We're missing an entry model below our stick vacuums, and our retailers keep asking for one. Please design a round robot vacuum cleaner for people in flats with hard floors, short rugs and a cat. We're a consumer brand and have everything made under contract. Plan on 100,000 a year, selling at about 130 euros, so it has to leave the factory for 45. The maker is an ordinary small-appliance firm. It has a toolroom, presses, moulding, die casting, machining, painting and board assembly, and the usual suppliers of motors, cells, springs, rubber, foam, bearings and extrusions.

It has to go under furniture with 90 mm of clearance, measure no more than 360 mm across the body, and weigh under 2.2 kg so that anyone can carry it upstairs. I want 0.25 m/s on a hard floor, 8 mm door strips crossed without help, and 150 g of dirt carried. It should run 1.2 hours on a charge, drawing 24 W on average from a 14.4 V lithium pack, which is the class our service centres handle. It must stop at stairs, and notice a chair leg at under 4 N. Owners must be able to empty it, and pull hair out of the main pick-up, without tools.

It must use the charging station we already sell. That gives 19 V at 0.6 A through two sprung pins 72 mm apart, which meet the robot's underside 45 mm behind its nose and reach up to 15 mm above the floor, with plus on the robot's right. It sends a 38 kHz infrared beacon. The same adaptor also has to plug straight into the robot, with its 5.5 x 2.1 mm plug. It will be certified to IEC 60335-2-2.

**Design reasoning**

**Under the sofa, over the door strip**

Height and price settle the navigation first. A laser turret adds about 20 mm above the lid. My lid is at 74.5 mm, so a turret would reach 94.5 mm and miss the 90 mm limit, besides costing more than the rest of the sensing. I steer by infrared and touch and let the robot wander. It will cover some patches twice and others late, and at this price I accept that.

The diameter comes from what must sit side by side: a 140 mm brush roller, its bearing and drive, and a wheel module on each side. The outer corners of the wheel covers lie about 152 mm from the centre. With a skirt round them the shell needs a radius of 160 mm. Going out to the permitted 360 mm would only add plastic.

Two driven wheels and a caster let it turn on the spot. The axle is 20 mm behind the centre, with a track of 220 mm. Dirt collects at the rear, so the battery goes in front: 190 g at 67 mm ahead of the axle nearly balances 150 g of dirt about 88 mm behind it.

The roller's guard hangs 4 mm above the floor, because suction is lost through a larger gap, and the dirt tray hangs as low to gain volume. On an 8 mm strip they ride up and lift the body, and fixed wheels would then hang in the air. So each gear case is a swinging arm, pivoted 63 mm ahead of the axle, and its wheel can drop 21 mm. A spring pulls 8.5 N at 33.5 mm above the pivot, which gives 8.5 x 33.5 / 63 = 4.5 N at the tyre. On a flat floor the robot's weight holds the arms on their upper stops. In front, the caster's fork is a dish whose underside slopes at 30 degrees and lifts the nose over the strip.

At 2.2 kg each tyre carries up to 10.8 N. Climbing a square 8 mm edge on a 31 mm radius takes 10.8 x 31 x sin 42° = 224 N mm per wheel. Running takes about 150 N mm. A 3 W brushed motor at 5,500 rpm gives 5.2 mN m. Through 60 to 1, at 90% for each of four stages, that is 0.20 N m continuously. The edge is a short overload: the motor stalls only at 0.5 N m, and its current limit of 0.53 A still allows about 0.3 N m. That covers the climb alone, but not with the running load on top: 224 + 150 = 374 N mm. The limit must therefore rise to about 0.66 A. The wheel turns at 5,500 / 60 = 92 rpm, which on a 62 mm tyre is 0.30 m/s.

At stall the last gear mesh carries 0.5 N m / 15.2 mm = 33 N. With module 0.8 and 4.6 mm of face the root stress is about 30 MPa. Module 0.6 with the same teeth would raise it above 50 MPa, close to the yield of acetal, so only this stage is coarse. The tyre's middle lies 9 mm outside the case, which puts about 19 N on the inner axle bearing and 8 N on the outer. The inner one is a sintered bronze bush. The outer is simply a hole in the nylon lid.

**The path of the dirt**

The power budget limits the fan. At 14.4 V the wheels take 0.5 A, the side brushes 0.14 A, the roller 0.4 A and the fan 0.55 A. That is 23 W, which leaves 1 W for the electronics. A 42 mm impeller at 15,000 rpm has a tip speed of 33 m/s, so its pressure can't exceed ρu², about 1.3 kPa. A bare suction slot would leave hair in a rug. The roller therefore does the lifting, with two bristle strips that reach 0.9 mm into the floor and two rubber blades that just clear it. Two side brushes sweep a path 340 mm wide toward it.

The roller turns at 750 rpm, geared 8 to 1 from a 6 W motor. At 90% for each of three meshes that gives 9.5 mN m x 8 x 0.73 = 55 mN m against the 45 needed. A jam can put 0.25 N m on it, so the last two meshes are 5.4 mm wide.

The bin could lift out of the top or slide out behind. If it lifts out, its mouth scrapes past the seal each time. Sliding it in from the rear squeezes the seal squarely: 5 mm of foam, compressed by 1.8 mm. It also puts the mouth directly behind the roller. The fan sits inside the bin, so only this one joint with the robot has to hold suction. The price is a pair of sprung contacts for its current, and a bin that can't be rinsed whole. For that reason the tray unclips by two end buttons and can be washed alone. It is milky polycarbonate, so the owner sees how full it is.

A latch with a thumb button holds the bin. Pressing the button 6 mm lowers the catch about 2 mm, and the catch holds by 1.6 mm. The roller's guard hooks in at the front and snaps in at the rear, and the roller comes out with its bearing plate.

**Knowing when to stop**

The bumper covers the front half and moves 4 mm. Two sprung paddles hold it forward, each with 2.4 N x 11 / 24 = 1.1 N, and each opens a light gate when the bumper is pushed. A switch behind the bumper would feel only a straight knock. Here the outer guide slots are wider, so the bumper can skew and the gate on the struck side opens first.

Five infrared boards look out through the bumper's window, and three look down. The front one of these is 36 mm ahead of the caster's roller. From 0.3 m/s that asks for 0.3² / (2 x 0.036) = 1.25 m/s², which the tyres can give, less whatever the controller's delay uses up. A dropped wheel also presses a switch.

**Making 100,000 a year**

Nearly every structural piece is injection moulded ABS with walls of about 2 mm, 0.6 degrees of draft and rounded inside corners. Where the mould halves shut on each other along a tall edge, that edge leans 3.2 degrees. Gears are moulded acetal and need no cutting. The roller's core has four T-slots over 140 mm, which draft would spoil, so it is an extrusion cut to length. The gasket and the windows of the infrared sensors are die-cut, and contacts come from progressive dies. Only the trim ring is painted, as a separate piece, so the lid needs no masking. I buy the motors, battery pack, switch, jack, filter and bristles.

**Leads and assembly**

One main board lies above the battery, with sockets along its edges. The chassis's drives, boards and sensors are fitted and plugged in while it lies open. The leads to the display and receiver are long enough to connect with the shell or bumper held 70 mm up. Leads to the wheel motors have slack for the arms' swing, and leads that could do harm if swapped have different plugs. The shell goes on next with eight screws from below, then the bumper, battery, roller and brushes. The bin is built separately and comes last, and its tray clips on from below. The battery is behind a door with two screws.

**Check against the brief**

- Height: met, 77.3 mm over the receiver cap.
- Width: met, about 325 mm over the bumper's pad and the rocker switch. The soft side brushes reach 40 mm further.
- Mass: to be tested by weighing. The estimate is 1.9 kg.
- Speed: met, 0.30 m/s against the 0.25 asked.
- Door strips: to be tested. The lowest screw heads under the nose clear the floor by 9.3 mm, but the wheel motors' current limit must rise first, and a square edge needs friction of 0.9. If the tyres slip, the wheels must grow. A narrow strip might also catch the side brushes' hubs, which hang 3.8 mm above the floor, or the tray's front edge; whichever catches needs a ramp.
- Run time: to be tested. Cells of 2,000 mAh would give 28.8 Wh / 24 W = 1.2 hours, with a new pack and no reserve, and an aged pack would fall short. The four cells therefore have 2,500 mAh each: 14.4 V x 2.5 Ah / 24 W = 1.5 hours, which still leaves 1.2 when a fifth of the capacity has gone. They cost more and take a quarter longer to charge.
- Dirt: to be tested. There is about 0.24 litre below the filter, enough for 150 g of grit but not of fluff. Whether grit alone will do must be asked of the buyer; if not, the tray has to grow.
- Chair leg: to be tested. The springs ask for 2.2 N at first touch and about 2.7 N at full travel, and friction adds to that. The bumper absorbs only 0.01 J of the robot's 0.09 J, so the wall sensors must slow it first.
- Stairs: to be tested, above all when approached at an angle. The controller's delay has to be worked out first, as each 10 ms uses up 3 mm of the 36.
- Emptying and clearing the roller without tools: met. Each side brush still has a screw.
- Charging station and adaptor: met in geometry and polarity, with contact plates 16 mm wide centred 72 mm apart, and a 5.5 x 2.1 mm jack. The plates run from 33 to 64 mm behind the nose, round the pins' 45, and lie 11.5 mm up, within the pins' reach of 15. Homing is to be tested.
- IEC 60335-2-2: to be tested. A 3 A fuse protects the pack.
- Factory cost: not costed, so the 45 euros isn't shown. Parts, tools and assembly must be priced before the moulds are ordered. Brushed motors, moulded gears, infrared sensing and a single painted piece serve it. The 96 screws work against it.

I also accept that the roller has no slip clutch, so a jam must be seen in the motor's current. If the controller misses it, the stalled motor makes 14.4 V x 1.9 A = 27 W of heat among hair and dust, and the 3 A fuse stays whole. So the roller motor's supply has a resettable fuse of its own on the main board. It holds at 0.65 A, above the 0.4 A of normal running, and trips at 1.3 A, below the 1.9 A of a stall. How soon it trips, and how hot the motor is by then, must be tested with the roller held fast before the first robot is sold. The brush and roller motors can't reverse to free themselves, and the gear cases have no rubbing seals against fine dust. A life run in dust must show whether felt rings have to be added there.

design.py (build123d, millimetres) builds the pieces and their assembly, and ends with product, the parts list, where each made piece names the folder of its shop programs. Its other words: bodies: what moves as one, the first standing still; joins: how the copies of a body hold; joints: a tree, each at 0 in the pose drawn; stops: copies that meet at the end of a range; couples: gears, screws, belts and cables; followers: pushed along until they touch; rolls: how it runs on the floor; springs: their two ends; cables: drawn only; order: each copy with the way it comes from, and how far; show: about six seconds of the product at work; along: threaded on before the wire is fixed; beside: lies by the product; bends: pressed aside as the other moves; limbs: a latch, tab or flap that bends as part of its piece; yearly: how many are made in a year; spec: the ratings, loads, sizes and flows of such a product; drives: what moves each axis; tools: tool points with their payload. Part 1 of 4:

FILE: design.py
"""Round robot vacuum cleaner with a rear slide-out bin. X points forward, Y to the left, Z up."""

from functools import cache
from math import acos, atan, atan2, cos, degrees, dist, radians, sin, sqrt, tan

from build123d import *


def polar(r, angle, centre=(0, 0)):
    return centre[0] + r * cos(radians(angle)), centre[1] + r * sin(radians(angle))


def bearing(a, b):
    """The direction from a to b, in degrees."""
    return degrees(atan2(b[1] - a[1], b[0] - a[0]))


def pairs(*places):
    """Each place on the left, then on the right."""
    return [(x, side * y) for x, y in places for side in SIDES]


def knee(a, to_a, b, to_b):
    """The point at these distances from a and b, to the left of the line from a to b."""
    span = dist(a, b)
    return polar(to_a, bearing(a, b) + degrees(acos((to_a**2 + span**2 - to_b**2) / (2 * to_a * span))), a)


# ---------------------------------------------------------------- sizes
LEFT, RIGHT = SIDES = (1, -1)
WALL, RIB, DRAFT = 2, 1.4, 0.6
COVE = 0.9  # the radius of inside corners between walls
SHUT_OFF = 3.2  # the lean of an edge along which the halves of a mould shut on each other
PILOT, CLEAR, BOSS = 2.1, 2.9, 5.8  # for 2.6 mm thread-forming screws
WELL, WELL_BORE = 8.4, 5.5  # a tube that takes a screw's head
PEG, PCB = 2, 1.6

# Top shell and lid
R, HEM, SHOULDER = 160, 17, 66
BAND_IN, BAND_OUT, BAND_Z = 145.5, 156, 71.5
DECK = 70.5
CEILING = DECK - WALL
SHELL_END = 5
LEDGE_R, LEDGE = 155.8, 64  # the bumper rides on it
LID_R, LID_FLAT, TOP, LID_CROWN, LID_T = 141.5, 109, 74.5, 1.9, 2.2
RING_R, RING_W, RING_T, RING_GROOVE = 107.5, 4.5, 1.8, 1.2
CRESCENT_X, CRESCENT_R, WINDOW_R = 206, 130, 128
TRIM_GATE, TRIM_GATE_D = (RING_W / 2 - RING_R, 0), 3.6
STUD_D, GATE_ROOM = 5, 0.55  # the room that the scar of a gate is given
NOTCH_X, NOTCH_R, NOTCH_ANGLE = -136, 19, 21
NOTCH_LUGS = [((-140, 28.6), 9.5), ((-122.5, 22.5), 7)]
NOSE_X, NOSE_R, NOSE_BLEND = 153.5, 19, 12
SHELL_SCREWS, SHELL_SEAT = pairs((-97.5, 116.5), (-25, 148), (100, 74), (-12, 20)), 58  # the last two prop the deck's middle
LID_SCREWS, LID_SEAT = pairs((-56, 52), (52, 78)), 65.5
PANEL_ANGLE, PANEL_W, PANEL_TOP, PANEL_RECESS = -121, 31, 51, 2.8
ROCKER_Z, JACK_Z = 28, 43

# Bumper
BUMPER_R, BUMPER_IN, BUMPER_END, BUMPER_HEM, BUMPER_TOP, BUMPER_TRAVEL = 162, 147.2, 13, 16.5, 72.2, 4
STRIP_IN, STRIP_ANGLE = 155, 70
IR_Z, PAD_Z, IR_T, PAD_T = (44, 57), (23, 39), 1, 1.5
IR_SEAT, PAD_SEAT = 161, 161.5
GUIDE_R, GUIDE_D, GUIDE_ANGLES = 150.5, 6, (33, -33, 65, -65)
GUIDE_PLAY = (0.7, 0.7, 1.4, 1.4)  # the outer slots let the bumper skew toward a knock
GUIDES, GUIDE_Z = [polar(GUIDE_R, a) for a in GUIDE_ANGLES], LEDGE - WALL - 0.3
RECEIVER_X, LENS_D, LENS_H, CAP_D = 150.5, 18, 3.6, 19
LENS_CONE, LENS_BULGE = 3.4, (8.3, 1.2)  # the bulge's radius and depth
RECEIVER_SCREWS, RECEIVER_Z = pairs((RECEIVER_X, 12)), 61.5
NOSE_ARM, FLAG_ARM, SPRING_ARM, PADDLE_TIP, PADDLE_Z, PADDLE_T = 24, 22, 11, 8, 32, 3
PADDLE_X, PADDLE_Y = GUIDES[0][0] - (WELL + PADDLE_TIP) / 2 - 0.3, GUIDES[0][1] - NOSE_ARM
PADDLE_ANCHOR, PADDLE_SPRING_Z, HOOK_PEG = 88, 38, 3
REST_ARM, PADDLE_REST, PADDLE_W = 12, 2, 5.2  # without the bumper a paddle swings 2 degrees on, to its stop
GATE_Y, GATE_Z, GATE_LUG = PADDLE_Y - FLAG_ARM, 21, 10.5

# Chassis
BELLY, FLOOR, KERB = 12, 14, 17
CHASSIS_REAR, CHASSIS_FRONT = 157.4, 150.3
BAY_X, BAY_Y, BAY_KNEE, BAY_TOP, FLARE = -69.9, 99.3, -87.2, 64, 43.5
RAIL_Y, RAIL_Z, RAIL_RAMP, CHEEK_RAMP = 96.2, (43.2, 46.3), (5.5, 2.5), (3.5, 2.2)  # the two ramps lift a bin that is slid in along the floor
RUBBING_END = -105  # the ribs over the bin slope up from here
LEAF_SCREW, LEAF_Z, LEAF_W, LEAF_T, LEAF_RADIUS = (-63.5, 103), 40.2, 4, 0.3, 0.9
CRADLE, CRADLE_PITCH, CRADLE_H, CRADLE_PLAY = (11.2, 1.9), 5, 0.7, 0.1
BATTERY, BATTERY_X, POCKET = (68, 75, 19.5), 47.3, (4, 82, 38.3)
POCKET_TOP, BATTERY_PAD = FLOOR + BATTERY[2] + 1.4, (40, 50, 2)  # the foam is squeezed by 30%
PLUG_AT, PLUG, PLUG_Z = (8.5, 0), (5.6, 9.6), (27, 39.5)
DOOR_SCREWS = pairs((43, 46))
BOARD, BOARD_X, BOARD_Z = (84, 124), 62, 44
BOARD_HOLES = pairs((-36, 56), (35, 56))
SOCKET_Z, DISPLAY_SOCKET = BOARD_Z + PCB + 2.6, (6, 26)
SOCKETS = {  # the way each faces, and its place along that edge
    "battery": (180, 16), "switch": (180, -8), "jack": (180, -22), "roller": (180, -34), "fan": (180, 32), "left drop": (180, 45), "right drop": (180, -43),
    "left gate": (0, 44), "left corner": (0, 33), "front cliff": (0, 20), "front wall": (0, 10), "dock": (0, -8), "receiver": (0, -19), "right corner": (0, -33), "right gate": (0, -44),
    **{f"{hand} {name}": (facing, x) for hand, facing in (("left", 90), ("right", -90)) for name, x in (("cliff", -20), ("wheel", -4), ("brush", 9), ("wall", 20))},
}
SENSOR, SENSOR_PITCH, SENSOR_LEAD, EYE = (14, 28), 10, -5.2, 3.1
SENSOR_PADS = (0, -3.6, 0)  # from one pad of the lead to the next; the boards lie face down, with the lamp's pad on the left
CLIFFS, CLIFF_Z, CLIFF_WINDOW = [(140, 0), *pairs((61, 115))], 30, (11, 7, 1)
CLIFF_EYE_Z = 14.5  # lamp and receiver stand off their board and reach down their shafts to the panes, with the shroud's wall between them
CLIFF_PANES = [(x, y + side * 4.2) for x, y in CLIFFS for side in SIDES]  # lamp and receiver have a pane each, so dust can't carry light across
WALL_SENSOR_R, WALL_SENSOR_Z, WALL_SENSOR_ANGLES = 138, 52.4, (0, 25, -25, 50, -50)
CARRIER_Z, CARRIER_T, CARRIER_W, CARRIER_END, SNOUT_R = 46.6, 1.6, 7, 58.5, 155.4
CARRIER_SCREWS = pairs(polar(WALL_SENSOR_R, 12.5), polar(WALL_SENSOR_R, CARRIER_END))
DISPLAY, DISPLAY_X, DISPLAY_Z, DISPLAY_HOLES, KEYS = (26, 76), 103, 62.5, pairs((0, 33)), pairs((-3, 19))
DOCK, DOCK_SCREW, DOCK_T, DOCK_TAB = (31, 16), (103.5, 36), 0.5, 27.5

# Gears, with 20 degree involute teeth
FINE, COARSE, PINION, CLUSTER, AXLE_TEETH, ROLLER_TEETH, SHIFT, BACKLASH = 0.6, 0.8, 12, 32, 38, 36, 0.3, 0.07
STAGE = FINE * (PINION + CLUSTER) / 2
LAST_STAGE, IDLER_STAGE = COARSE * (PINION + AXLE_TEETH) / 2, FINE * (CLUSTER + ROLLER_TEETH) / 2
CASE_WALL, FACE, PINION_W, LEVEL, FIRST_LEVEL, GEAR_PIN = 1.8, 2.5, 4, 3.2, 2.2, 2
WIDE_FACE, HUB_RECESS, GEAR_PIN_L, THIRD_PIN_L, PIN_ROOM = 5.4, 1.5, 14, 18, 0.6

# Wheel module, in the plane of its gears, from the axle
WHEEL_D, WHEEL_W, RIM_D, TREADS, AXLE_X, CASE_Y = 62, 16, 52, 22, -20, 119
AXLE_Z, WHEEL_MID, TYRE_STRETCH, TYRE_GROWTH = WHEEL_D / 2, -1 - WHEEL_W / 2, 0.6, 0.5
CASE_H, MOTOR_AT, PIVOT_AT, HORN_AT, DROP = 17.2, (46, 6), (63, -9), (58, 24.5), 19
GEAR_3 = polar(LAST_STAGE, -12)
GEAR_1 = polar(STAGE, 207.5, MOTOR_AT)
GEAR_2 = knee(GEAR_3, STAGE, GEAR_1, STAGE)
GEAR_PINS = [(GEAR_1, 0.9), (GEAR_2, 1.9), (GEAR_3, 1.9)]
CASE_SCREWS = [(-14.4, 14.4), (-14.4, -14.4), (38, -14.4), (36, 17), (56.3, -10.2)]
PIVOT_X, PIVOT_Z, ARM_PIN = AXLE_X + PIVOT_AT[0], AXLE_Z + PIVOT_AT[1], 4
COVER_X, COVER_Y, COVER_TOP = (-56, 50), (98.5, 143.2), 61.2
COVER_SCREWS = [(-58.4, 122), (52.4, 104), (-8, 145.6)]
SPRING_X, SPRING_Y, SPRING_Z, CASE_TOP = -46, 126.5, AXLE_Z + HORN_AT[1], 21
ARM_PINS, HORN_SHOULDER = [(PIVOT_X, PIVOT_Z), (SPRING_X, SPRING_Z)], (4, 7)
SWITCH_X, SWITCH_Y, SWITCH_PEGS, SWITCH_TRAVEL = 24.3, 120.5, 3.25, 2.3

# Roller and its drive
ROLLER_X, ROLLER_Z, ROLLER_R, ROLLER_L, CORE_D, CORE_BORE, DRIVE_SQUARE = -44, 18, 17.7, 140, 18, 7, 6
BRISTLE_R, ROLLER_TURN = ROLLER_Z + 0.9, 40  # the bristles bend on the floor; the rubber blades just clear it
CHANNEL_R, CHANNEL_Y, CHANNEL_TOP = 20.5, (-74, 88), 43
MOUTH_Y, MOUTH_Z = (-72, 72), (26, 41)
MOUTH = (*MOUTH_Y, *MOUTH_Z, 3)
GUARD_Z, GUARD_FRONT, SCRAPER_T, CORD_BAR_Y, CORD_BAR_W = 4, -10, 1, 25, 1.8
HOOK_Y, HOOK_SIZE, LOOP_X, LOOP_Y, LOOP_TOP, LOOP_T, BARB = 50, (3.5, 12), (-65.5, -58), (90.6, 96.4), 25, 1.3, 0.8
DRIVE_Y, DRIVE_H, DRIVE_MOTOR = 76.4, FIRST_LEVEL + LEVEL + WIDE_FACE + 0.3, (30, 26)
IDLER = polar(IDLER_STAGE, 55)
DRIVE_GEAR = knee(DRIVE_MOTOR, STAGE, IDLER, STAGE)
DRIVE_SCREWS, DRIVE_EARS = [(-5, 22), (37, 4.5), (13.5, 35)], [(-18.5, 7), (49.5, 24)]

# Side brushes and caster
BRUSH_AT, BRUSH_R, BRUSH_TURN, BRUSH_Z, BRUSH_ARM, BRUSH_DROOP = (85, 95), 75, -30, 9.2, 28, 9
BRUSH_EAR_R, BRUSH_EAR_ANGLE, BRUSH_SEAT = 21.5, 220, 21
CASTER_X, CASTER_D, CASTER_W, TRAIL, FORK_R, FORK_TOP, STEM_TOP = 110, 28, 14, 6, 20.4, 36, 46

# Bin, as it sits in the robot
BIN_FRONT, BIN_Y, BIN_KNEE, BIN_TOP, BIN_SEAM, BIN_DECK, BIN_CORNER = -73, 98.3, -87.6, 64.5, 61.5, 35, 3.3
JOINT_X, JOINT_Z, JOINT_SLOPE, LAP = -108, 19, 3.9, 2.5
TRAY_Z, TRAY_KNEE, TRAY_SLOPE = 4, -86, 7.3
GROOVE_X, GROOVE_Y, CONTACT_X, CONTACT_W = -86.3, 95.5, -80.3, 9
GROOVE_LEAD = 1.5
BIN_OVERRUN = 0.6  # the bin can go this far past its seat, so that the catch always rises
BUTTON_ALONG, BUTTON_Z, BUTTON_D, BUTTON_HOLE = 14, 37, 15.5, 16
VENT_ROWS, VENT_COLUMNS, VENT = (39.2, 43.2, 47.2), (-40, -23, 23, 40), (14, 1.8)
PAD_TOP, OVAL_X, OVAL, TONGUE_X, TONGUE_W = 71.8, -139.3, (30, 23), -94.5, 31
CATCH_X, CATCH_H, CATCH_HOLD, CATCH_LEAN, KEEPER_RAMP = -99.5, 3.3, 1.6, 13, 12
LATCH_PIVOT, TRUNNION, LATCH_SWING, LATCH_SEAT = (-79.5, BIN_TOP - 2 * WALL), (3.8, 44), 6, 55
BIN_GATE = (BIN_FRONT - 1.6, 20)
BIN_SCREWS, BIN_SEAT = pairs((-82, 85), (-117, 89), (-148, 17)), 54
PLATFORM_R, PLATFORM_Y, PLATFORM_Z, THROAT_X, THROAT_Z = 153.7, 76.5, 39.3, -89, 49  # the dust chamber's roof, which rises behind the mouth
FAN_AT, FAN_TURN, IMPELLER_D, BLADES, SCROLL_R, SCROLL_ROOF = (-116, 46), 160, 42, 9, (22.5, 29.5), 51.6
FAN_MOTOR_D, FAN_MOTOR_H = 34, 8.5
SCROLL_SCREWS = [polar(30.2, -45), polar(43.2, 100), polar(28.6, 150)]
FILTER, FILTER_AT, FILTER_Z, FILTER_GRIP = (40, 70, 8), (-112.6, 36.4), 29, 3.5
BIN_SLIDE, BIN_OUT, BIN_TIP, BIN_LEAN = 32, (-101, 10, -5.5), 7.4, (-1, -7.3, -0.65)


# ---------------------------------------------------------------- sketches and features
def grow(height, draft=DRAFT):
    """What a drafted face gains over that height."""
    return abs(height) * tan(radians(draft))


def polygon(*corners):
    """A flat outline; a third number rounds that corner."""
    with BuildSketch(mode=Mode.PRIVATE) as sketch:
        Polygon(*[c[:2] for c in corners], align=None)
        for corner in (c for c in corners if len(c) > 2):
            fillet(sketch.vertices().sort_by_distance((*corner[:2], 0))[0], corner[2])
    return sketch.face()


def rect(x0, x1, y0, y1, r=0):
    return polygon(*[(x, y, r) if r else (x, y) for x, y in ((x0, y0), (x1, y0), (x1, y1), (x0, y1))])


def centred(w, h, r=0, at=(0, 0)):
    return rect(at[0] - w / 2, at[0] + w / 2, at[1] - h / 2, at[1] + h / 2, r)


def disc(r, at=(0, 0)):
    return Face(Wire.make_circle(r, Plane((*at, 0))))


def slot(a, b, width):
    with BuildSketch(mode=Mode.PRIVATE) as sketch:
        with Locations(((a[0] + b[0]) / 2, (a[1] + b[1]) / 2)):
            SlotCenterToCenter(dist(a, b), width, rotation=bearing(a, b))
    return sketch.face()


def bar(a, b, width):
    """A strip from a to b, with square ends."""
    way = bearing(a, b)
    return polygon(*[polar(width / 2, way + turn, end) for end, turn in ((a, -90), (b, -90), (b, 90), (a, 90))])


def merged(first, plus=(), minus=(), within=()):
    """One outline from several."""
    with BuildSketch(mode=Mode.PRIVATE) as sketch:
        add(first)
        for faces, mode in ((plus, Mode.ADD), (within, Mode.INTERSECT), (minus, Mode.SUBTRACT)):
            for face in faces:
                add(face, mode=mode)
    return sketch.faces().sort_by(SortBy.AREA)[-1]


def hull(*circles):
    """A band drawn round circles (x, y, r), which are listed anticlockwise."""
    ways = [bearing(a, b) - degrees(acos((a[2] - b[2]) / dist(a[:2], b[:2]))) for a, b in zip(circles, circles[1:] + circles[:1])]
    edges = []
    for a, b, before, way in zip(circles, circles[1:] + circles[:1], ways[-1:] + ways, ways):
        middle = before + (way - before) % 360 / 2
        edges.append(Edge.make_three_point_arc(*[polar(a[2], angle, a) for angle in (before, middle, way)]))
        edges.append(Edge.make_line(polar(a[2], way, a), polar(b[2], way, b)))
    return Face(Wire(edges))


def prism(sketch, z0, z1, draft=DRAFT):
    """The sketch at z0, drawn up or down to z1 and narrowing on the way."""
    face, way = sketch if sketch.normal_at().Z > 0 else -sketch, (0, 0, abs(z1 - z0))
    solid = Solid.extrude_taper(face, way, draft) if draft else Solid.extrude(face, way)
    return Pos(0, 0, z0) * (solid if (solid.center().Z > 0) == (z1 > z0) else solid.mirror(Plane.XY))


def pin(at, d, z0, z1, draft=0):
    """A round that is d across at z1 and widens toward z0 by its draft."""
    base = Plane((*at, z0), x_dir=(1, 0, 0), z_dir=(0, 0, z1 - z0))
    if not draft:
        return Solid.make_cylinder(d / 2, abs(z1 - z0), base)
    return Solid.make_cone(d / 2 + grow(z1 - z0, draft), d / 2, abs(z1 - z0), base)


def turned(*points, at=(0, 0)):
    """A section of (radius, height) points, turned about Z."""
    return Pos(*at) * Solid.revolve(Plane.XZ * polygon(*points), 360, Axis.Z)


def across(sketch, y0, y1):
    """A side view (x, z), drawn across from y0 to y1."""
    return Solid.extrude(Pos(0, y0) * (Plane.XZ * sketch), (0, y1 - y0, 0))


def lengthwise(sketch, x0, x1, draft=DRAFT):
    """An end view (y, z), drawn from x0 to x1 and narrowing on the way."""
    return Plane.YZ.location * prism(sketch, x0, x1, draft)


def flip(side):
    """Mirrors a left-hand solid for the right."""
    return lambda solid: solid if side == LEFT else solid.mirror(Plane.XZ)


def both(*solids):
    return [flip(side)(solid) for solid in solids for side in SIDES]


def cut(*solids):
    add(list(solids), mode=Mode.SUBTRACT)


def inside_corners(part):
    """The sharp edges along which two faces meet in a hollow."""
    seen, corners = {}, ShapeList()
    for face in part.faces():
        for edge in face.edges():
            normal = face.normal_at(edge @ 0.5)
            if edge in seen and normal.cross(seen[edge]).dot(edge % 0.5) < -0.5:
                corners.append(edge)
            seen[edge] = normal
    return corners


def level(*heights):
    """Picks the edges that lie flat at one of these heights."""
    return lambda edge: any(all(abs((edge @ k).Z - z) < 0.01 for k in (0, 0.3, 1)) for z in heights)


def coved(room, z, r=COVE):
    """A room with a radius between its walls and its floor or roof at that height."""
    return room.fillet(r, room.edges().filter_by(level(z)))


def footed(floor, *walls):
    """Walls that stand on a floor, with a radius in each corner between them."""
    joined = floor + walls
    return joined.fillet(COVE, inside_corners(joined).filter_by(lambda edge: (edge @ 0.5).Z > floor.center().Z))


def bore(at, d, mouth, end, lead=0.3):
    """A hole with a lead-in chamfer at its mouth."""
    way = 1 if end > mouth else -1
    return turned((0, mouth), (d / 2 + lead, mouth), (d / 2, mouth + way * lead), (d / 2, end), (0, end), at=at)


def screw_bosses(places, root, tip, depth=7.5, d=BOSS):
    """Bosses with pilot holes."""
    way, r = 1 if root > tip else -1, PILOT / 2
    add([pin(at, d, root, tip, DRAFT if abs(root - tip) > 20 else 1) for at in places])
    cut(*[turned((0, tip), (r + 0.3, tip), (r, tip + way * 0.3), (r - grow(depth, 0.9), tip + way * depth), (0, tip + way * depth), at=at) for at in places])


def screw_posts(places, tip, belly=BELLY):
    """Tall bosses on a floor, cored out from below."""
    screw_bosses(places, belly + 1, tip, 8.6)
    cut(*[pin(at, 3, belly, tip - 10, DRAFT) for at in places])


def screw_wells(places, mouth, tip):
    """Tubes that lead a screw's head to 2 mm short of the tip."""
    way = 1 if tip > mouth else -1
    add([pin(at, WELL, mouth + way, tip, DRAFT) for at in places])
    cut(*[pin(at, WELL_BORE, mouth, tip - way * WALL, DRAFT) for at in places])
    cut(*[pin(at, CLEAR, tip - way * WALL, tip) for at in places])


def pegs(places, root, seat):
    """Posts with a pin that locates a board."""
    way = 1 if seat > root else -1
    add([pin(at, 3.6, root, seat, DRAFT) for at in places])
    add([turned((0, seat), (PEG / 2, seat), (PEG / 2, seat + way * 2), (PEG / 2 - 0.4, seat + way * 2.6), (0, seat + way * 2.6), at=at) for at in places])


def knurl(d, z0, z1):
    # Only the flutes are drawn. The crests stand 0.1 proud of the shaft and bite into the plastic
    return [Rot(Z=30 * k) * prism(polygon((d / 2 - 0.12, 0), (d / 2 + 0.05, -0.15), (d / 2 + 0.05, 0.15)), z0, z1, 0) for k in range(12)]


def teeth(module, count, shift):
    """The outline of a spur gear, with a tooth on +X."""
    pitch_r = module * count / 2
    base, tip, root = pitch_r * cos(radians(20)), pitch_r + module * (1 + shift), pitch_r - module * (1.25 - shift)
    involute = lambda r: degrees(tan(acos(base / r)) - acos(base / r))
    at_pitch = 90 / count + degrees((module * shift * tan(radians(20)) - BACKLASH / 2) / pitch_r)
    half = lambda r: at_pitch + involute(pitch_r) - involute(max(r, base))
    flank, edges = (root, (max(root, base) + tip) / 2, tip), []
    for k in range(count):
        turn = 360 * k / count
        rise, fall = [polar(r, turn - half(r)) for r in flank], [polar(r, turn + half(r)) for r in flank[::-1]]
        edges += [Edge.make_three_point_arc(*rise), Edge.make_line(rise[-1], fall[0]), Edge.make_three_point_arc(*fall)]
        edges.append(Edge.make_line(fall[-1], polar(root, turn + 360 / count - half(root))))
    return Face(Wire(edges))


# ---------------------------------------------------------------- top shell, lid and switch panel
def funnel(front, side, knee_x, corner=(), rear=-200):
    """The plan of the bin and its bay: a short straight nose, then sides that flare out rearward."""
    wide = side + (knee_x - rear) * tan(radians(FLARE))
    return polygon((front, -side, *corner), (front, side, *corner), (knee_x, side), (rear, wide), (rear, -wide), (knee_x, -side))


def bay(wall=0, top=SHOULDER, draft=DRAFT):
    """The room for the bin, or with a wall round it."""
    return prism(funnel(BAY_X + wall, BAY_Y + wall, BAY_KNEE + wall * tan(radians(FLARE / 2))), BELLY, top, draft)


def skirt_gap():
    # The bay's opening in the skirt widens toward the hem
    return bay(grow(SHOULDER - BELLY, SHUT_OFF) - grow(SHOULDER - BELLY), draft=SHUT_OFF)


def notch(inset=0):
    """The round-ended notch that takes the bin's latch."""
    r = NOTCH_R - inset
    touch = polar(r, 90 - NOTCH_ANGLE, (NOTCH_X, 0))
    far = polar(45, 180 - NOTCH_ANGLE, touch)
    corners = [touch, far, (far[0], -far[1]), (touch[0], -touch[1])]
    tip = Edge.make_three_point_arc(corners[-1], (NOTCH_X + r, 0), touch)
    return Face(Wire([tip, *[Edge.make_line(a, b) for a, b in zip(corners, corners[1:])]]))


PANEL = Plane(origin=(*polar(R, PANEL_ANGLE), 0), x_dir=(*polar(1, PANEL_ANGLE + 90), 0), z_dir=(*polar(1, PANEL_ANGLE), 0)).location
SHELL_END_PLANE = Plane((SHELL_END, 0, SHOULDER), z_dir=(1, 0, grow(1)))
SHELL_IN_MOULD = Rot(Z=-90 - PANEL_ANGLE)  # the gap for the switch panel faces the mould's slide, along -Y
SHELL_INSIDE = [(R - 1.75, HEM), (R - 2.3, SHOULDER - 0.6, 2 * COVE), (BAND_OUT - 1.1, BAND_Z - 1.9, 2 * COVE), (BAND_IN + 1.5, BAND_Z - 1.4), (BAND_IN + 1, CEILING), (0, CEILING)]
GUSSET_EDGE = [SHELL_INSIDE[0], (LEDGE_R, LEDGE - WALL)]  # inside each end of the skirt
DISPLAY_OPENING = centred(21, 54, 3, (DISPLAY_X, 0))


def notch_cut():
    return prism(notch(), TOP + 0.1, SHOULDER - 2)


def nose_cut():
    return pin((NOSE_X, 0), 2 * NOSE_R - 0.2, TOP, LEDGE - 4, DRAFT)


def round_nose(rim, centre, r):
    """A disc with a bite out of its front, which is blended into the rim."""
    with BuildSketch(mode=Mode.PRIVATE) as sketch:
        add(Rot(Z=180) * disc(rim))
        add(disc(r, (centre, 0)), mode=Mode.SUBTRACT)
        fillet(sketch.vertices().group_by(Axis.X)[-1], NOSE_BLEND)
    return sketch.face()


def window_cut():
    return pin((CRESCENT_X, 0), 2 * WINDOW_R + 0.3, TOP + 1, DECK - 1, DRAFT)


def panel_gap(reach=5):
    return Rot(Z=PANEL_ANGLE) * prism(rect(R - 4, R + reach, -PANEL_W / 2 - 0.5, PANEL_W / 2 + 0.5), HEM - 1, PANEL_TOP + 0.15)


def panel_ribs(depth, root, tip):
    """They back the switch panel against a finger or a plug."""
    back = R - PANEL_RECESS - WALL - 0.1
    return [Rot(Z=PANEL_ANGLE) * prism(rect(back - depth, back, y - 0.85, y + 0.85), root, tip) for y in (-12.5, 12.5)]


def keeper():
    """A wall that leans as the latch's catch does, and three ramps that press the catch down on its way in."""
    low, root = BIN_TOP + CATCH_H - CATCH_HOLD, CEILING + 0.5
    face = lambda z: CATCH_X - 0.1 + grow(z - BIN_TOP, CATCH_LEAN)
    back = face(low) - RIB
    ramp = polygon((back + 0.5, low), (back + 0.5, root), (back - grow(root - low, 90 - KEEPER_RAMP), root), (back, low))
    return [across(polygon((face(low), low), (face(root), root), (back - 0.1, root), (back, low)), -12, 12), *[across(ramp, y - RIB / 2, y + RIB / 2) for y in (-6, 0, 6)]]


def rubbing_rib(rear, y):
    """It leads the bin in under its sloping end, and keeps the gasket from tipping the bin."""
    low, root = BIN_TOP + 0.2, CEILING + 0.5
    return prism(bar((rear, y), (BAY_X - 2, y), RIB), root, low) - across(polygon((rear - 1, CEILING + 0.3), (rear - 1, low - 1), (RUBBING_END, low - 1), (RUBBING_END, low)), y - 2, y + 2)


@cache
def make_top_shell():
    with BuildPart() as shell:
        # Rear half: deck, raised band, bevel and skirt
        add(turned((0, DECK), (BAND_IN - 0.5, DECK), (BAND_IN, BAND_Z + 0.7), (BAND_OUT, BAND_Z), (R - 0.3, SHOULDER), (R + 0.25, HEM), *SHELL_INSIDE))
        bulkhead = turned((LID_R - 1, LEDGE - WALL), *GUSSET_EDGE[::-1], (R - 1.5, HEM), (R - 1.5, SHOULDER), (BAND_OUT - 1, BAND_Z - 0.6), (BAND_IN + 0.6, BAND_Z - 0.6), (BAND_IN + 0.6, DECK - 1), (LID_R - 1, DECK - 1))
        add(bulkhead & prism(rect(SHELL_END - WALL, 20, -170, 170), TOP, HEM - 1))
        split(bisect_by=SHELL_END_PLANE, keep=Keep.BOTTOM)
        # Front half: the deck steps down to a ledge
        front = turned((0, DECK), (LID_R + 0.3, DECK), (LID_R + 0.5, LEDGE, COVE), (LEDGE_R, LEDGE), GUSSET_EDGE[1], (LID_R - 1.5, LEDGE - WALL), (LID_R - 1.7, CEILING, COVE), (0, CEILING))
        add(front & prism(rect(SHELL_END - 1, 170, -170, 170), HEM, TOP, 0))
        add(prism(merged(disc(NOSE_R + WALL, (NOSE_X, 0)), within=[disc(LID_R - 0.5)]), DECK - 1, LEDGE - WALL))
        cut(skirt_gap(), panel_gap(), notch_cut(), nose_cut())
        for (x, y), play in zip(GUIDES, GUIDE_PLAY):
            end = play / 2 - 0.05
            cut(prism(slot((x - BUMPER_TRAVEL + end, y), (x - end, y), GUIDE_D + play), LEDGE - WALL, LEDGE, 0))
        # Keeper for the latch, rubbing ribs over the bin, and stiffeners
        ribs = [*keeper(), *both(rubbing_rib(-141, 36), rubbing_rib(-128, 70))]
        ribs += [prism(bar((x, -88), (x, 88), RIB), CEILING + 0.5, CEILING - 2.8) for x in (-44, 0, 38)]
        ribs += [prism(bar((-62, y), (82, y), RIB), CEILING + 0.5, CEILING - 2.8) for y in (-30, 30)]
        ribs += [prism(centred(RIB, 8, at=at), CEILING + 0.5, COVER_TOP + 6) for at in pairs((SWITCH_X, SWITCH_Y))]  # these hold the drop switches down
        ribs += panel_ribs(9.4, DECK + 0.1, PANEL_TOP - 2)
        add([*ribs, pin((0, 0), STUD_D, DECK - 1, BAND_Z + 0.7, 3)])  # the stud takes the sprue
        # Round lugs under the notch's edges
        add(both(*[pin(at, d, DECK - 0.3, SHOULDER, 2) for at, d in NOTCH_LUGS]))
        cut(*both(*[pin(at, d - 2 * RIB, SHOULDER, CEILING, 2) for at, d in NOTCH_LUGS]))
        # Bosses for the chassis, the lid and the display
        screw_bosses(SHELL_SCREWS[:4], DECK + 0.1, SHELL_SEAT, 11.9)
        screw_bosses(SHELL_SCREWS[4:], DECK - 1, SHELL_SEAT, 10)
        screw_wells(LID_SCREWS, DECK, LID_SEAT - WALL)
        cut(*[pin(at, BOSS + 0.4, DECK, LID_SEAT, DRAFT) for at in LID_SCREWS])
        screw_bosses([(DISPLAY_X + x, y) for x, y in DISPLAY_HOLES], DECK - 1, DISPLAY_Z, 7)
        cut(prism(DISPLAY_OPENING, CEILING, DECK, 0))
    with BuildPart() as in_mould:
        add(SHELL_IN_MOULD * shell.part)
    return in_mould.part


def dome(drop=0):
    """The crowned face of lid and window, solid down to the deck."""
    top, edge = TOP - drop, LID_R - 1.1 * drop
    crown = [(LID_FLAT + (edge - LID_FLAT) * k, top - LID_CROWN * (1 - drop / 8) * k * k) for k in (0, 0.5, 1)]
    corners = [crown[-1], (edge, DECK), (0, DECK), (0, top), crown[0]]
    section = Face(Wire([Edge.make_three_point_arc(*crown), *[Edge.make_line(a, b) for a, b in zip(corners, corners[1:])]]))
    return Solid.revolve(Plane.XZ * section, 360, Axis.Z)


def crescent(inset):
    return merged(disc(RING_R - inset), minus=[disc(CRESCENT_R + inset, (CRESCENT_X, 0))])


def ring(play, z0, z1):
    return prism(crescent(-play), z0, z1, 0) - prism(crescent(RING_W + play), z0, z1, 0)


@cache
def make_lid():
    with BuildPart() as lid:
        add(dome())
        cut(dome(LID_T))
        # Ribs that bear on the deck
        add([turned((r, DECK), (r + RIB, DECK), (r + RIB, TOP - 1.5), (r, TOP - 1.5)) for r in (30, 66)])
        add(prism(merged(disc(WINDOW_R + 2, (CRESCENT_X, 0)), within=[disc(LID_R - 1)]), DECK, DECK + 2, 0))
        screw_bosses(LID_SCREWS, TOP - 1.5, LID_SEAT, 7.2)
        cut(window_cut(), notch_cut(), ring(0.1, TOP - RING_GROOVE, TOP))
        # A shallow dish over the shell's stud, a hole under the trim ring and a nick behind the window clear the scars of their gates
        under = TOP - LID_T
        cut(turned((0, under), (STUD_D + 1, under), (STUD_D / 2 + 1, under + GATE_ROOM), (0, under + GATE_ROOM)), pin(TRIM_GATE, TRIM_GATE_D, under, TOP))
        cut(prism(centred(2 * GATE_ROOM + 0.3, 4, at=(CRESCENT_X - WINDOW_R, 0)), DECK, under, 0))
    return lid.part


@cache
def make_trim_ring():
    with BuildPart() as trim:
        add(ring(0, 0, RING_T))
    return trim.part


@cache
def make_control_window():
    with BuildPart() as window:
        add(dome())
        cut(dome(LID_T) & pin((CRESCENT_X, 0), 2 * WINDOW_R - 4.4, DECK - 1, TOP) - pin((NOSE_X, 0), 2 * NOSE_R + 4, DECK - 1, TOP))
        add(pin((CRESCENT_X, 0), 2 * WINDOW_R - 0.3, DECK - 1, TOP + 1, DRAFT), mode=Mode.INTERSECT)
        add(prism(round_nose(LID_R + 0.3, NOSE_X, NOSE_R), DECK, TOP + 1, 0), mode=Mode.INTERSECT)
    return window.part


@cache
def make_switch_panel():
    half, back = PANEL_W / 2, -PANEL_RECESS - WALL
    with BuildPart() as panel:
        add(prism(rect(-half, half, HEM, PANEL_TOP), back + 1.5, -0.5))
        add(prism(rect(-half - 3, half + 3, HEM, PANEL_TOP + 2), back, back + 1.6, 0))
        cut(prism(rect(-half + 1.6, half - 1.6, HEM + 1.4, PANEL_TOP - 1.6, 0.6), 0, -PANEL_RECESS, 3))
        cut(prism(centred(19.2, 12.9, at=(0, ROCKER_Z)), back, 0, 0))  # cut-out of a 21 x 15 rocker switch
        cut(prism(centred(12.2, 9.2, at=(0, JACK_Z)), back, 0, 0))
    return panel.part


@cache
def make_rocker():
    with BuildPart() as rocker:
        add([prism(centred(21, 15), 0, 2, 0), prism(centred(19, 12.7), -11, 0, 0)])
        cut(prism(centred(17.8, 11.2, 0.5), 0.8, 2, 0))  # the gap between rocker and bezel
        add(across(polygon((-8.3, 0.8), (8.3, 0.8), (8.3, 2.3), (0, 3.1), (-7.6, 5.1), (-8.3, 3)), -5, 5))
        add([prism(centred(0.8, 4.8, at=(x, 0)), -17.1, -11, 0) for x in (-3.5, 3.5)])
        add([across(polygon((s * 9.5, -2.05), (s * 10, -2.05), (s * 9.5, -7)), -2, 2) for s in SIDES])
    return rocker.part


@cache
def make_jack():
    with BuildPart() as jack:
        add([prism(centred(14.5, 11), 0, 1.6, 0), prism(centred(12, 9), -11, 0, 0)])
        add([across(polygon((s * 6, -2.05), (s * 6.5, -2.05), (s * 6, -7)), -2, 2) for s in SIDES])
        add([prism(centred(0.5, 2.6, at=(x, 0)), -15, -11, 0) for x in (-3, 3)])
        cut(pin((1.5, 0), 5.9, -8, 1.6))  # for a 5.5 x 2.1 barrel plug
        add(pin((1.5, 0), 2, -8, 0))
    return jack.part


# ---------------------------------------------------------------- bumper
BUMPER_INSIDE = [(BUMPER_R - 1.7, BUMPER_HEM), (BUMPER_R - 2.2, SHOULDER - 0.7, 2 * COVE), (BUMPER_R - 5.7, BAND_Z - WALL, 2 * COVE)]
BUMPER_END_PLANE = Plane((BUMPER_END + 0.3, 0, SHOULDER), z_dir=(1, 0, -grow(1)))


def bumper_room():
    return turned((0, BUMPER_HEM), *BUMPER_INSIDE, (BUMPER_IN, BUMPER_TOP - WALL), (0, BUMPER_TOP - WALL))


def between_gussets():
    """The cone that the gussets in the bumper's ends leave free."""
    foot = BUMPER_INSIDE[0]
    return turned((0, BUMPER_HEM), foot, (foot[0] - grow(TOP - BUMPER_HEM, SHUT_OFF), TOP), (0, TOP))


def bumper_reach(angle):
    reach = polar(BUMPER_R, angle)[1] + 3
    return lengthwise(rect(-reach, reach, 0, TOP), 200, 30)


def bumper_recess(r, z0, z1, angle):
    """What a side core that draws forward takes out of the bumper's face. It ends square, just past the strip that lies in it."""
    half = angle + 0.1
    return Rot(Z=-half) * Solid.revolve(Plane.XZ * polygon((r, z0), (r + 6, z0 - 0.6), (r + 6, z1 + 0.6), (r, z1)), 2 * half, Axis.Z)


@cache
def make_bumper():
    with BuildPart() as bumper:
        add(turned((0, BUMPER_HEM), (BUMPER_R + 0.35, BUMPER_HEM), (BUMPER_R - 0.2, SHOULDER), (BUMPER_R - 4.7, BAND_Z), (BUMPER_IN, BUMPER_TOP), (0, BUMPER_TOP)))
        add(pin((RECEIVER_X, 0), CAP_D + 0.5, SHOULDER, BUMPER_TOP, DRAFT))
        # A gusset stiffens each end
        gussets = (bumper_room() - between_gussets()).split(BUMPER_END_PLANE.offset(RIB), Keep.BOTTOM)
        cut(bumper_room())
        add(gussets)
        cut(prism(round_nose(BUMPER_IN + 0.01, NOSE_X - 1, NOSE_R - 5.5), DECK - 2, TOP, 0))
        split(bisect_by=BUMPER_END_PLANE, keep=Keep.TOP)
        cut(bumper_recess(IR_SEAT, IR_Z[0] - 0.15, IR_Z[1] + 0.15, STRIP_ANGLE), bumper_recess(PAD_SEAT, PAD_Z[0] - 0.15, PAD_Z[1] + 0.15, STRIP_ANGLE))
        # An opening behind the window for each wall sensor
        band = bumper_recess(BUMPER_R - 4, IR_Z[0] + 2.8, IR_Z[1] - 2.8, STRIP_ANGLE)
        cut(*[band & lengthwise(rect(polar(R, a - 4)[1] - 1, polar(R, a + 4)[1] + 1, 0, TOP), 170, 60) for a in WALL_SENSOR_ANGLES])
        # Guide posts, with ribs that ride on the shell's ledge
        add([prism(bar(polar(GUIDE_R, a), polar(BUMPER_R - 1, a), RIB), LEDGE + 0.05, DECK + 0.3, 0) & turned((0, 0), (BUMPER_R - 1, 0), (BUMPER_R - 1, SHOULDER), (BUMPER_R - 5, DECK + 0.3), (0, DECK + 0.3)) for a in GUIDE_ANGLES])
        screw_bosses(GUIDES, DECK + 0.3, GUIDE_Z, 8, GUIDE_D)
        screw_bosses(RECEIVER_SCREWS, DECK + 0.3, RECEIVER_Z, 8, 5.4)
        cut(pin((RECEIVER_X, 0), 12.9, SHOULDER, TOP))
    return bumper.part


@cache
def make_bumper_strip():
    top = BUMPER_HEM + WALL
    with BuildPart() as strip:
        band = merged(disc(BUMPER_R - 1.9), minus=[disc(STRIP_IN)], within=[rect(BUMPER_END + RIB + 0.1, 170, -170, 170)])
        add(prism(band, BUMPER_HEM, top, 0))
        add([prism(slot(polar(GUIDE_R, a), polar(STRIP_IN - 0.5, a), WELL + 1.6), BUMPER_HEM, top, 0) for a in GUIDE_ANGLES])
        screw_wells(GUIDES, BUMPER_HEM, GUIDE_Z)
        # The tubes' tapered ends push the paddles off their stops
        cut(*[turned((WELL / 2 - 0.9, GUIDE_Z), (WELL / 2 + 0.2, GUIDE_Z - 2.2), (WELL / 2 + 0.2, GUIDE_Z), at=at) for at in GUIDES])
    return strip.part


def facing_strip(r, thickness, heights):
    """A strip with round corners, laid round the bumper's face."""
    with BuildPart() as strip:
        with BuildSketch(Plane.XZ.rotated((0, 0, -STRIP_ANGLE))):
            add(rect(r, r + thickness, *heights))
        revolve(axis=Axis.Z, revolution_arc=2 * STRIP_ANGLE)
        fillet(strip.edges().filter_by(lambda e: e.length < thickness + 0.1), 3)
    return strip.part


@cache
def make_bumper_window():
    return facing_strip(IR_SEAT, IR_T, IR_Z)


@cache
def make_bumper_pad():
    return facing_strip(PAD_SEAT, PAD_T, PAD_Z)


@cache
def make_receiver_lens():
    with BuildPart() as lens:
        # The hollow cone of 45 degrees turns level beams from all round straight down, and the bulge under it gathers them on the receiver
        add(turned((4.9, -2), (6.1, -2), (6.4, -1.6), (6.4, 0), (LENS_D / 2, 0), (LENS_D / 2 - 0.1, LENS_H), (LENS_CONE, LENS_H), (0, LENS_H - LENS_CONE), (0, 0), (4.8, 0)))
        add(Pos(0, 0, LENS_BULGE[0] - LENS_BULGE[1]) * Solid.make_sphere(LENS_BULGE[0]) & pin((0, 0), LENS_D, -2, 0))
    return lens.part


@cache
def make_receiver_cap():
    with BuildPart() as cap:
        # Its plug leaves air on the cone, which mirrors only so
        add(turned((0, -0.8), (LENS_CONE - 1.1, -0.8), (LENS_CONE - 0.3, 0), (CAP_D / 2, 0), (CAP_D / 2, 1), (CAP_D / 2 - 0.5, 1.5), (0, 1.5)))
    return cap.part


@cache
def make_paddle():
    with BuildPart() as paddle:
        add(prism(merged(disc(5), plus=[disc(PADDLE_TIP / 2, (0, NOSE_ARM)), rect(-PADDLE_W / 2, PADDLE_W / 2, -FLAG_ARM - 2, NOSE_ARM)]), 0, PADDLE_T, 0))
        add([prism(centred(4, 1.6, at=(0, -FLAG_ARM)), 0, -6.5), pin((0, -SPRING_ARM), HOOK_PEG, PADDLE_T, 9.5, DRAFT)])
        cut(bore((0, 0), 5.6, 0, PADDLE_T))
    return paddle.part


@cache
def make_light_gate():
    with BuildPart() as gate:
        add([prism(centred(6, 13), 0, 10, 0), prism(rect(-3, 3, 0, GATE_LUG + 3, 1), 0, 2, 0)])
        cut(prism(centred(7, 4.5), 3, 10, 0), pin((0, GATE_LUG), CLEAR, 0, 2))
    return gate.part


# ---------------------------------------------------------------- chassis
def dish(r, inset=0):
    """The floor with its bevelled edge and low rim, solid."""
    cove = [2 * COVE] * (inset == WALL)
    return turned((0, BELLY + inset), (r - 4 - inset / 2, BELLY + inset, *cove), (r - inset, KERB + inset / 3, *cove), (r - inset, KERB + 2.5), (0, KERB + 2.5))


def chassis_pan(inset=0):
    return dish(CHASSIS_FRONT, inset) + (dish(CHASSIS_REAR, inset) & prism(rect(-170, SHELL_END - 1 - inset, -170, 170), 0, 30))


def inside_skirt():
    """The ends of the bay's wall lie on this cone."""
    r = CHASSIS_REAR - 0.1
    return turned((0, KERB), (r, KERB), (r - grow(BAY_TOP - KERB, SHUT_OFF), BAY_TOP), (0, BAY_TOP))


def channel_section(wall=0):
    """The roller's channel from the side: round in front, rising rearward to the mouth."""
    r, rear, centre = CHANNEL_R + wall, BAY_X + WALL - wall / 2, (ROLLER_X, ROLLER_Z)
    arc = [polar(r, a, centre) for a in (2, 40, 80)]
    corners = [arc[-1], (rear + 0.4, CHANNEL_TOP + wall), (rear, BELLY), (arc[0][0] + 0.2, BELLY), arc[0]]
    return Face(Wire([Edge.make_three_point_arc(*arc), *[Edge.make_line(a, b) for a, b in zip(corners, corners[1:])]]))


def channel(wall=0):
    room = across(channel_section(wall), -100, 100) & prism(rect(-90, 0, CHANNEL_Y[0] - wall, CHANNEL_Y[1] + wall), BELLY, 50)
    return room if wall else room.fillet(COVE, [edge for edge in room.edges() if (edge @ 0.5).Z > BELLY + 1 and ((edge @ 0.5).X < ROLLER_X or edge.length < ROLLER_L)])


def door_outline(more=0):
    plate = rect(POCKET[0] - 2 - more, POCKET[1] + 2 + more, -POCKET[2] - 2 - more, POCKET[2] + 2 + more, 3 + more)
    return merged(plate, plus=[slot(*DOOR_SCREWS, 10 + 2 * more)])


def battery_pocket(wall=0):
    pocket = prism(rect(POCKET[0] - wall, POCKET[1] + wall, -POCKET[2] - wall, POCKET[2] + wall, 1.4 + wall), BELLY, POCKET_TOP + wall)
    return coved(pocket, POCKET_TOP + wall, COVE + wall)


def caster_well(wall=0):
    r, roof = FORK_R + 1.1 + wall, FORK_TOP + 0.8 + wall
    return turned((0, BELLY), (r, BELLY), (r - 0.15, 22.5 + wall / 3, COVE + wall), (12 + wall / 2, roof, COVE + wall), (0, roof), at=(CASTER_X, 0))


def cover_outline(inset=0):
    return rect(COVER_X[0] + inset, COVER_X[1] - inset, COVER_Y[0] + inset, COVER_Y[1] - inset, 5 - inset)


def brush_ears(side):
    return [(x, side * y) for x, y in (polar(BRUSH_EAR_R, BRUSH_EAR_ANGLE + 120 * k, BRUSH_AT) for k in range(3))]


def leaf_seat(side):
    """The right spring contact is the left one turned over, so its foot lies lower."""
    return LEAF_Z + side * (LEAF_W / 2 + LEAF_RADIUS) - (LEAF_T if side == RIGHT else 0)


def leaf_cradle(side):
    """Two ribs beside the post, whose lugs square a spring contact's foot and keep it from turning on its screw."""
    x, y, seat, half = LEAF_SCREW[0], side * LEAF_SCREW[1], leaf_seat(side), (LEAF_FOOT[0] + CRADLE_PLAY) / 2
    flank = [(half, seat), (half, seat + CRADLE_H / 2), (half + CRADLE_H, seat + 1.5 * CRADLE_H)]
    gap = across(polygon(*[(x + dx, z) for dx, z in flank], *[(x - dx, z) for dx, z in flank[::-1]]), y - CRADLE_PITCH, y + CRADLE_PITCH)
    return [prism(centred(*CRADLE, at=(x, y + s * CRADLE_PITCH / 2)), FLOOR - 1, seat + CRADLE_H) - gap for s in SIDES]


def rising(plan, z):
    """A gap in the bay's wall that widens upward from that height; the side wall only leans back from it by its draft."""
    top = BAY_TOP + 1
    return Pos(0, 0, z) * Solid.extrude_taper(plan, (0, 0, top - z), -SHUT_OFF) & prism(rect(-100, 0, 0, BAY_Y + 0.1), top, z - 1)


def leaf_slit():
    return rising(rect(BAY_X - 1, BAY_X + 2.7, GROOVE_Y - 1.7, BAY_Y + 1), LEAF_Z - 3.5)


def over_rail():
    """The wall leans back above the rail, for the steel that forms the rail's top."""
    return rising(rect(GROOVE_X + 0.2, BAY_X, RAIL_Y - 0.3, BAY_Y + 1), RAIL_Z[1])


def guide_gaps():
    return [prism(slot((x - BUMPER_TRAVEL, y), (x + 6, y), WELL + 4.6), BELLY - 1, KERB + 4, SHUT_OFF) for x, y in GUIDES]


def mouth_gap():
    return prism(rect(BAY_X - 3, BAY_X + 5, *MOUTH_Y), BELLY, MOUTH_Z[1])


def neck_gap():
    return prism(rect(ROLLER_X - 5, ROLLER_X + 5, CHANNEL_Y[0] - 3.2, CHANNEL_Y[0] + 2), BELLY, ROLLER_Z + 4.6, SHUT_OFF)


def rail():
    rear, (low, top), (run, drop) = GROOVE_X + 0.5, RAIL_Z, RAIL_RAMP
    side = polygon((rear, low), (BAY_X - 1.2, low), (BAY_X - 1.2, top), (rear + run, top), (rear, top - drop))
    plan = polygon((rear - 0.1, BAY_Y - 1.5), (rear + 2, RAIL_Y), (BAY_X, RAIL_Y), (BAY_X, BAY_Y + 2), (rear - 0.1, BAY_Y + 2))
    return across(side, RAIL_Y, BAY_Y + 0.5) & prism(plan, top, low)

def guard_holes():
    """Holes in the floor for the guard's hooks and spring loops."""
    hook = rect(GUARD_FRONT - 7, GUARD_FRONT, HOOK_Y - HOOK_SIZE[1] / 2 - 0.3, HOOK_Y + HOOK_SIZE[1] / 2 + 0.3)
    loop = rect(LOOP_X[0] - 2, LOOP_X[1] + 1, LOOP_Y[0] - 0.3, LOOP_Y[1] + 0.1)
    return both(*[prism(hole, BELLY, FLOOR + COVE, 0) for hole in (hook, loop)])


DRIVE_POSTS = [((ROLLER_X + x, -DRIVE_Y - DRIVE_H / 2), ROLLER_Z + z) for x, z in DRIVE_EARS]
BOARD_POSTS = [(BOARD_X + x, y) for x, y in BOARD_HOLES]


@cache
def make_chassis():
    with BuildPart() as chassis:
        add(chassis_pan())
        cut(chassis_pan(WALL))
        # Walls round the bin, the roller, the battery, the caster and the wheels
        floor, middle = (prism(plan, FLOOR - 1, FLOOR, 0) for plan in (centred(2 * R, 2 * R), disc(LID_R)))
        add(footed(floor, bay(WALL, BAY_TOP), channel(WALL)) & (chassis_pan(0.5) + inside_skirt()))
        add(footed(floor, *both(prism(cover_outline(), BELLY, KERB, 0))) & chassis_pan(0.3))
        add(footed(middle, battery_pocket(WALL), prism(door_outline(WALL), BELLY, FLOOR + WALL)))
        add(footed(middle, caster_well(WALL)))
        add(pin((CASTER_X, 0), 8, FORK_TOP + 2, STEM_TOP, DRAFT))
        cut(bay(), channel(), battery_pocket(), prism(door_outline(0.25), BELLY, FLOOR, 0), caster_well(), mouth_gap(), neck_gap())
        cut(*both(prism(cover_outline(CASE_WALL), KERB + 3, BELLY - 1), prism(rect(30, COVER_X[1] + 6, 130, 152), KERB + 3, KERB, 0)), bore((CASTER_X, 0), 4.2, FORK_TOP + 0.8, STEM_TOP))
        cut(prism(rect(ROLLER_X - 14.4, ROLLER_X + 32, -DRIVE_Y - DRIVE_H - 4, -DRIVE_Y + 0.3), BELLY, FLOOR + COVE, 0), *guard_holes(), prism(centred(PLUG[0] + 0.2, PLUG[1] + 0.2, at=PLUG_AT), POCKET_TOP, POCKET_TOP + WALL, 0))
        add([prism(rect(POCKET[0] - 0.5, BATTERY_X - BATTERY[0] / 2 - 0.5, y - 0.8, y + 0.8), POCKET_TOP + 0.5, FLOOR + 1) for y in (-24, 24)])
        # Rails that carry the bin, and slits for the spring contacts under them
        add(both(rail()))
        cut(*both(leaf_slit(), over_rail()))
        # Room for the bumper's tubes, and a seat for the switch panel
        cut(*guide_gaps())
        cut(Rot(Z=PANEL_ANGLE) * prism(rect(R - PANEL_RECESS - WALL - 0.2, R, -PANEL_W / 2 - 3.3, PANEL_W / 2 + 3.3), KERB + 4, KERB, 0))
        add(panel_ribs(10, FLOOR - 0.5, ROCKER_Z))
        # Wells and posts
        screw_wells(SHELL_SCREWS, BELLY, SHELL_SEAT)
        screw_wells(pairs(*COVER_SCREWS), BELLY, KERB)
        screw_posts(BOARD_POSTS, BOARD_Z)
        screw_posts(CARRIER_SCREWS, CARRIER_Z)
        screw_posts([(x, y + SENSOR_PITCH) for x, y in CLIFFS], CLIFF_Z)
        pegs([(x, y - SENSOR_PITCH) for x, y in CLIFFS], FLOOR - 1, CLIFF_Z)
        for at, height in DRIVE_POSTS:
            screw_posts([at], height)
        for side in SIDES:
            add(leaf_cradle(side))
            screw_posts([(LEAF_SCREW[0], side * LEAF_SCREW[1])], leaf_seat(side))
        add([pin(at, 7.2, FLOOR - 1, PADDLE_Z, DRAFT) for at in pairs((PADDLE_X, PADDLE_Y))])
        screw_bosses(pairs((PADDLE_X, PADDLE_Y)), PADDLE_Z, PADDLE_Z + PADDLE_T + 0.3, 8.8, 5.3)
        cut(*[pin(at, 4, BELLY, PADDLE_Z - 7, DRAFT) for at in pairs((PADDLE_X, PADDLE_Y))])
        for at in pairs((PADDLE_ANCHOR, PADDLE_Y - SPRING_ARM)):
            add([pin(at, BOSS, FLOOR - 1, PADDLE_SPRING_Z - 2.5, DRAFT), pin(at, HOOK_PEG, PADDLE_SPRING_Z - 2.5, PADDLE_SPRING_Z + 3.5, DRAFT)])
            cut(pin(at, 3, BELLY, PADDLE_SPRING_Z - 4.5, DRAFT))
        rest = PADDLE_X + PADDLE_W / 2 + grow(REST_ARM + 1, PADDLE_REST) - grow(PADDLE_Z - FLOOR)
        add(both(prism(rect(rest, rest + 5, PADDLE_Y + REST_ARM - 1, PADDLE_Y + REST_ARM + 1), FLOOR - 1, PADDLE_Z + PADDLE_T)))
        for at in pairs((PADDLE_X, GATE_Y - 4.5)):  # a cradle keeps each light gate from turning
            add(prism(centred(9.6, 1.6, at=at), FLOOR - 1, GATE_Z + 2))
            cut(prism(centred(6.3, 3, at=at), GATE_Z, GATE_Z + 2, 0))
        screw_bosses([*brush_ears(LEFT), *brush_ears(RIGHT), *pairs((PADDLE_X, GATE_Y + GATE_LUG))], FLOOR - 1, BRUSH_SEAT, 7.2)
        for places, mouth in ((DOOR_SCREWS, FLOOR), (pairs(DOCK_SCREW), BELLY)):
            add([pin(at, BOSS, mouth + 1, mouth + 10, DRAFT) for at in places])
            cut(*[bore(at, PILOT, mouth, mouth + 8.4) for at in places])
        # Collars for the brush shafts, shrouds for the cliff sensors, slots for the dock contacts
        add([pin(at, 16, FLOOR - 1, FLOOR + 2.5) for at in pairs(BRUSH_AT)] + [prism(centred(9, 14.6, 1, at), FLOOR - 1, CLIFF_Z - 3) for at in CLIFFS])
        cut(*[pin(at, 12.4, FLOOR + 3, BELLY - 1, DRAFT) for at in pairs(BRUSH_AT)])
        cut(*[prism(centred(5.8, 5, 1, (x, y + s * EYE)), BELLY, CLIFF_Z) for x, y in CLIFFS for s in SIDES])
        cut(*[prism(centred(CLIFF_WINDOW[0] + 0.3, CLIFF_WINDOW[1] + 0.3, 1, at), BELLY, BELLY + CLIFF_WINDOW[2], 0) for at in CLIFF_PANES])
        cut(*[prism(centred(1.6, 4.6, at=at), BELLY, FLOOR, 0) for at in pairs((DOCK_SCREW[0] + DOCK_TAB + 0.5, DOCK_SCREW[1]))])
    return chassis.part


@cache
def make_battery_door():
    with BuildPart() as door:
        add(prism(door_outline(), 0, WALL, 0))
        cut(*[pin(at, CLEAR, 0, WALL) for at in DOOR_SCREWS], *[prism(slot((x, -12), (x, 12), 2), 0, 0.6, 0) for x in (14, 18, 22)])
    return door.part


@cache
def make_battery():
    with BuildPart() as battery:
        Box(*BATTERY, align=(Align.CENTER, Align.CENTER, Align.MIN))  # four 18650 cells side by side
        fillet(battery.edges().filter_by(Axis.X), 9)
    return battery.part


@cache
def make_battery_pad():
    with BuildPart() as pad:
        extrude(centred(*BATTERY_PAD[:2], 2), BATTERY_PAD[2])
    return pad.part


@cache
def make_battery_connector():
    # The lower half is the pack's latching plug, and comes off with the pack
    half, low, top = PLUG[1] / 2, *(z - POCKET_TOP for z in PLUG_Z)
    with BuildPart() as connector:
        add([prism(centred(*PLUG), low, top, 0), prism(centred(PLUG[0] + 2, PLUG[1] + 2), WALL, WALL + 1, 0)])
        add([lengthwise(polygon((s * half, -0.05), (s * (half + 0.6), -0.05), (s * half, -3)), -1.5, 1.5, 0) for s in SIDES])
    return connector.part


@cache
def make_cliff_window():
    with BuildPart() as window:
        extrude(centred(*CLIFF_WINDOW[:2], 1), CLIFF_WINDOW[2])
    return window.part


def on_wall_sensor(angle, y):
    return polar(y, angle + 90, polar(WALL_SENSOR_R, angle))


@cache
def make_sensor_carrier():
    """It carries the wall sensors. Each has a snout up to the bumper, whose middle wall ends in a T that stops what the window mirrors."""
    floor, r, half = CARRIER_Z + CARRIER_T, WALL_SENSOR_R, SENSOR_PITCH - 2.6
    with BuildPart() as carrier:
        with BuildSketch(Plane.XY.offset(CARRIER_Z)):
            SlotArc(Edge.make_three_point_arc(*[polar(r, a) for a in (-CARRIER_END, 0, CARRIER_END)]), CARRIER_W)
            for angle in WALL_SENSOR_ANGLES:
                add(Rot(Z=angle) * rect(r - 1, SNOUT_R, -half, half))
        extrude(amount=CARRIER_T)
        middle = merged(rect(r - 1, SNOUT_R - 0.5, -0.8, 0.8), plus=[rect(SNOUT_R - RIB, SNOUT_R, -1.85, 1.85)])
        walls = [middle, *[rect(r - 1, SNOUT_R, s * (half - CARRIER_T), s * half) for s in SIDES]]
        add([Rot(Z=angle) * prism(wall, floor, WALL_SENSOR_Z) for angle in WALL_SENSOR_ANGLES for wall in walls])
        screws = [on_wall_sensor(a, SENSOR_PITCH) for a in WALL_SENSOR_ANGLES]
        add([pin(at, BOSS, CARRIER_Z, CARRIER_Z - 2.6, 1) for at in screws])
        screw_bosses(screws, CARRIER_Z + 1, WALL_SENSOR_Z, 7.2)
        pegs([on_wall_sensor(a, -SENSOR_PITCH) for a in WALL_SENSOR_ANGLES], CARRIER_Z + 1, WALL_SENSOR_Z)
        cut(*[pin(at, CLEAR, CARRIER_Z, floor) for at in CARRIER_SCREWS])
    return carrier.part


def bent(points, thickness, radius):
    """The side view of a strip along these points, with that inside radius at each bend."""
    with BuildSketch(mode=Mode.PRIVATE) as sketch:
        with BuildLine():
            FilletPolyline(*points, radius=radius + thickness / 2)
        trace(line_width=thickness)
    return sketch.face()


DOCK_RADIUS, DOCK_RISE, DOCK_HEEL, TAB_W = 0.5, 7.5, 4.5, 4


@cache
def make_dock_contact():
    with BuildPart() as contact:
        extrude(rect(-DOCK_HEEL, DOCK[0] - DOCK_HEEL, -DOCK[1] / 2, DOCK[1] / 2, 1.5), DOCK_T)
        add(across(bent([(20, DOCK_T / 2), (DOCK_TAB + 0.5, DOCK_T / 2), (DOCK_TAB + 0.5, DOCK_RISE)], DOCK_T, DOCK_RADIUS), -TAB_W / 2, TAB_W / 2))
        cut(pin((0, 0), CLEAR, 0, DOCK_T))
    return contact.part


LEAF_KINK, LEAF_OFF, LEAF_FOOT = 0.6, 5, (7.6, 3.4)
LEAF_NOSE = (CONTACT_X - 2.5 - LEAF_SCREW[0], GROOVE_Y - 1 - LEAF_SCREW[1])  # the bin bends it back by 1.3, with about 0.9 N
LEAF_PATH = [(LEAF_FOOT[0] / 2, -LEAF_OFF), (-8, -LEAF_OFF), LEAF_NOSE, (LEAF_NOSE[0] - 3, LEAF_NOSE[1] + 2.1)]
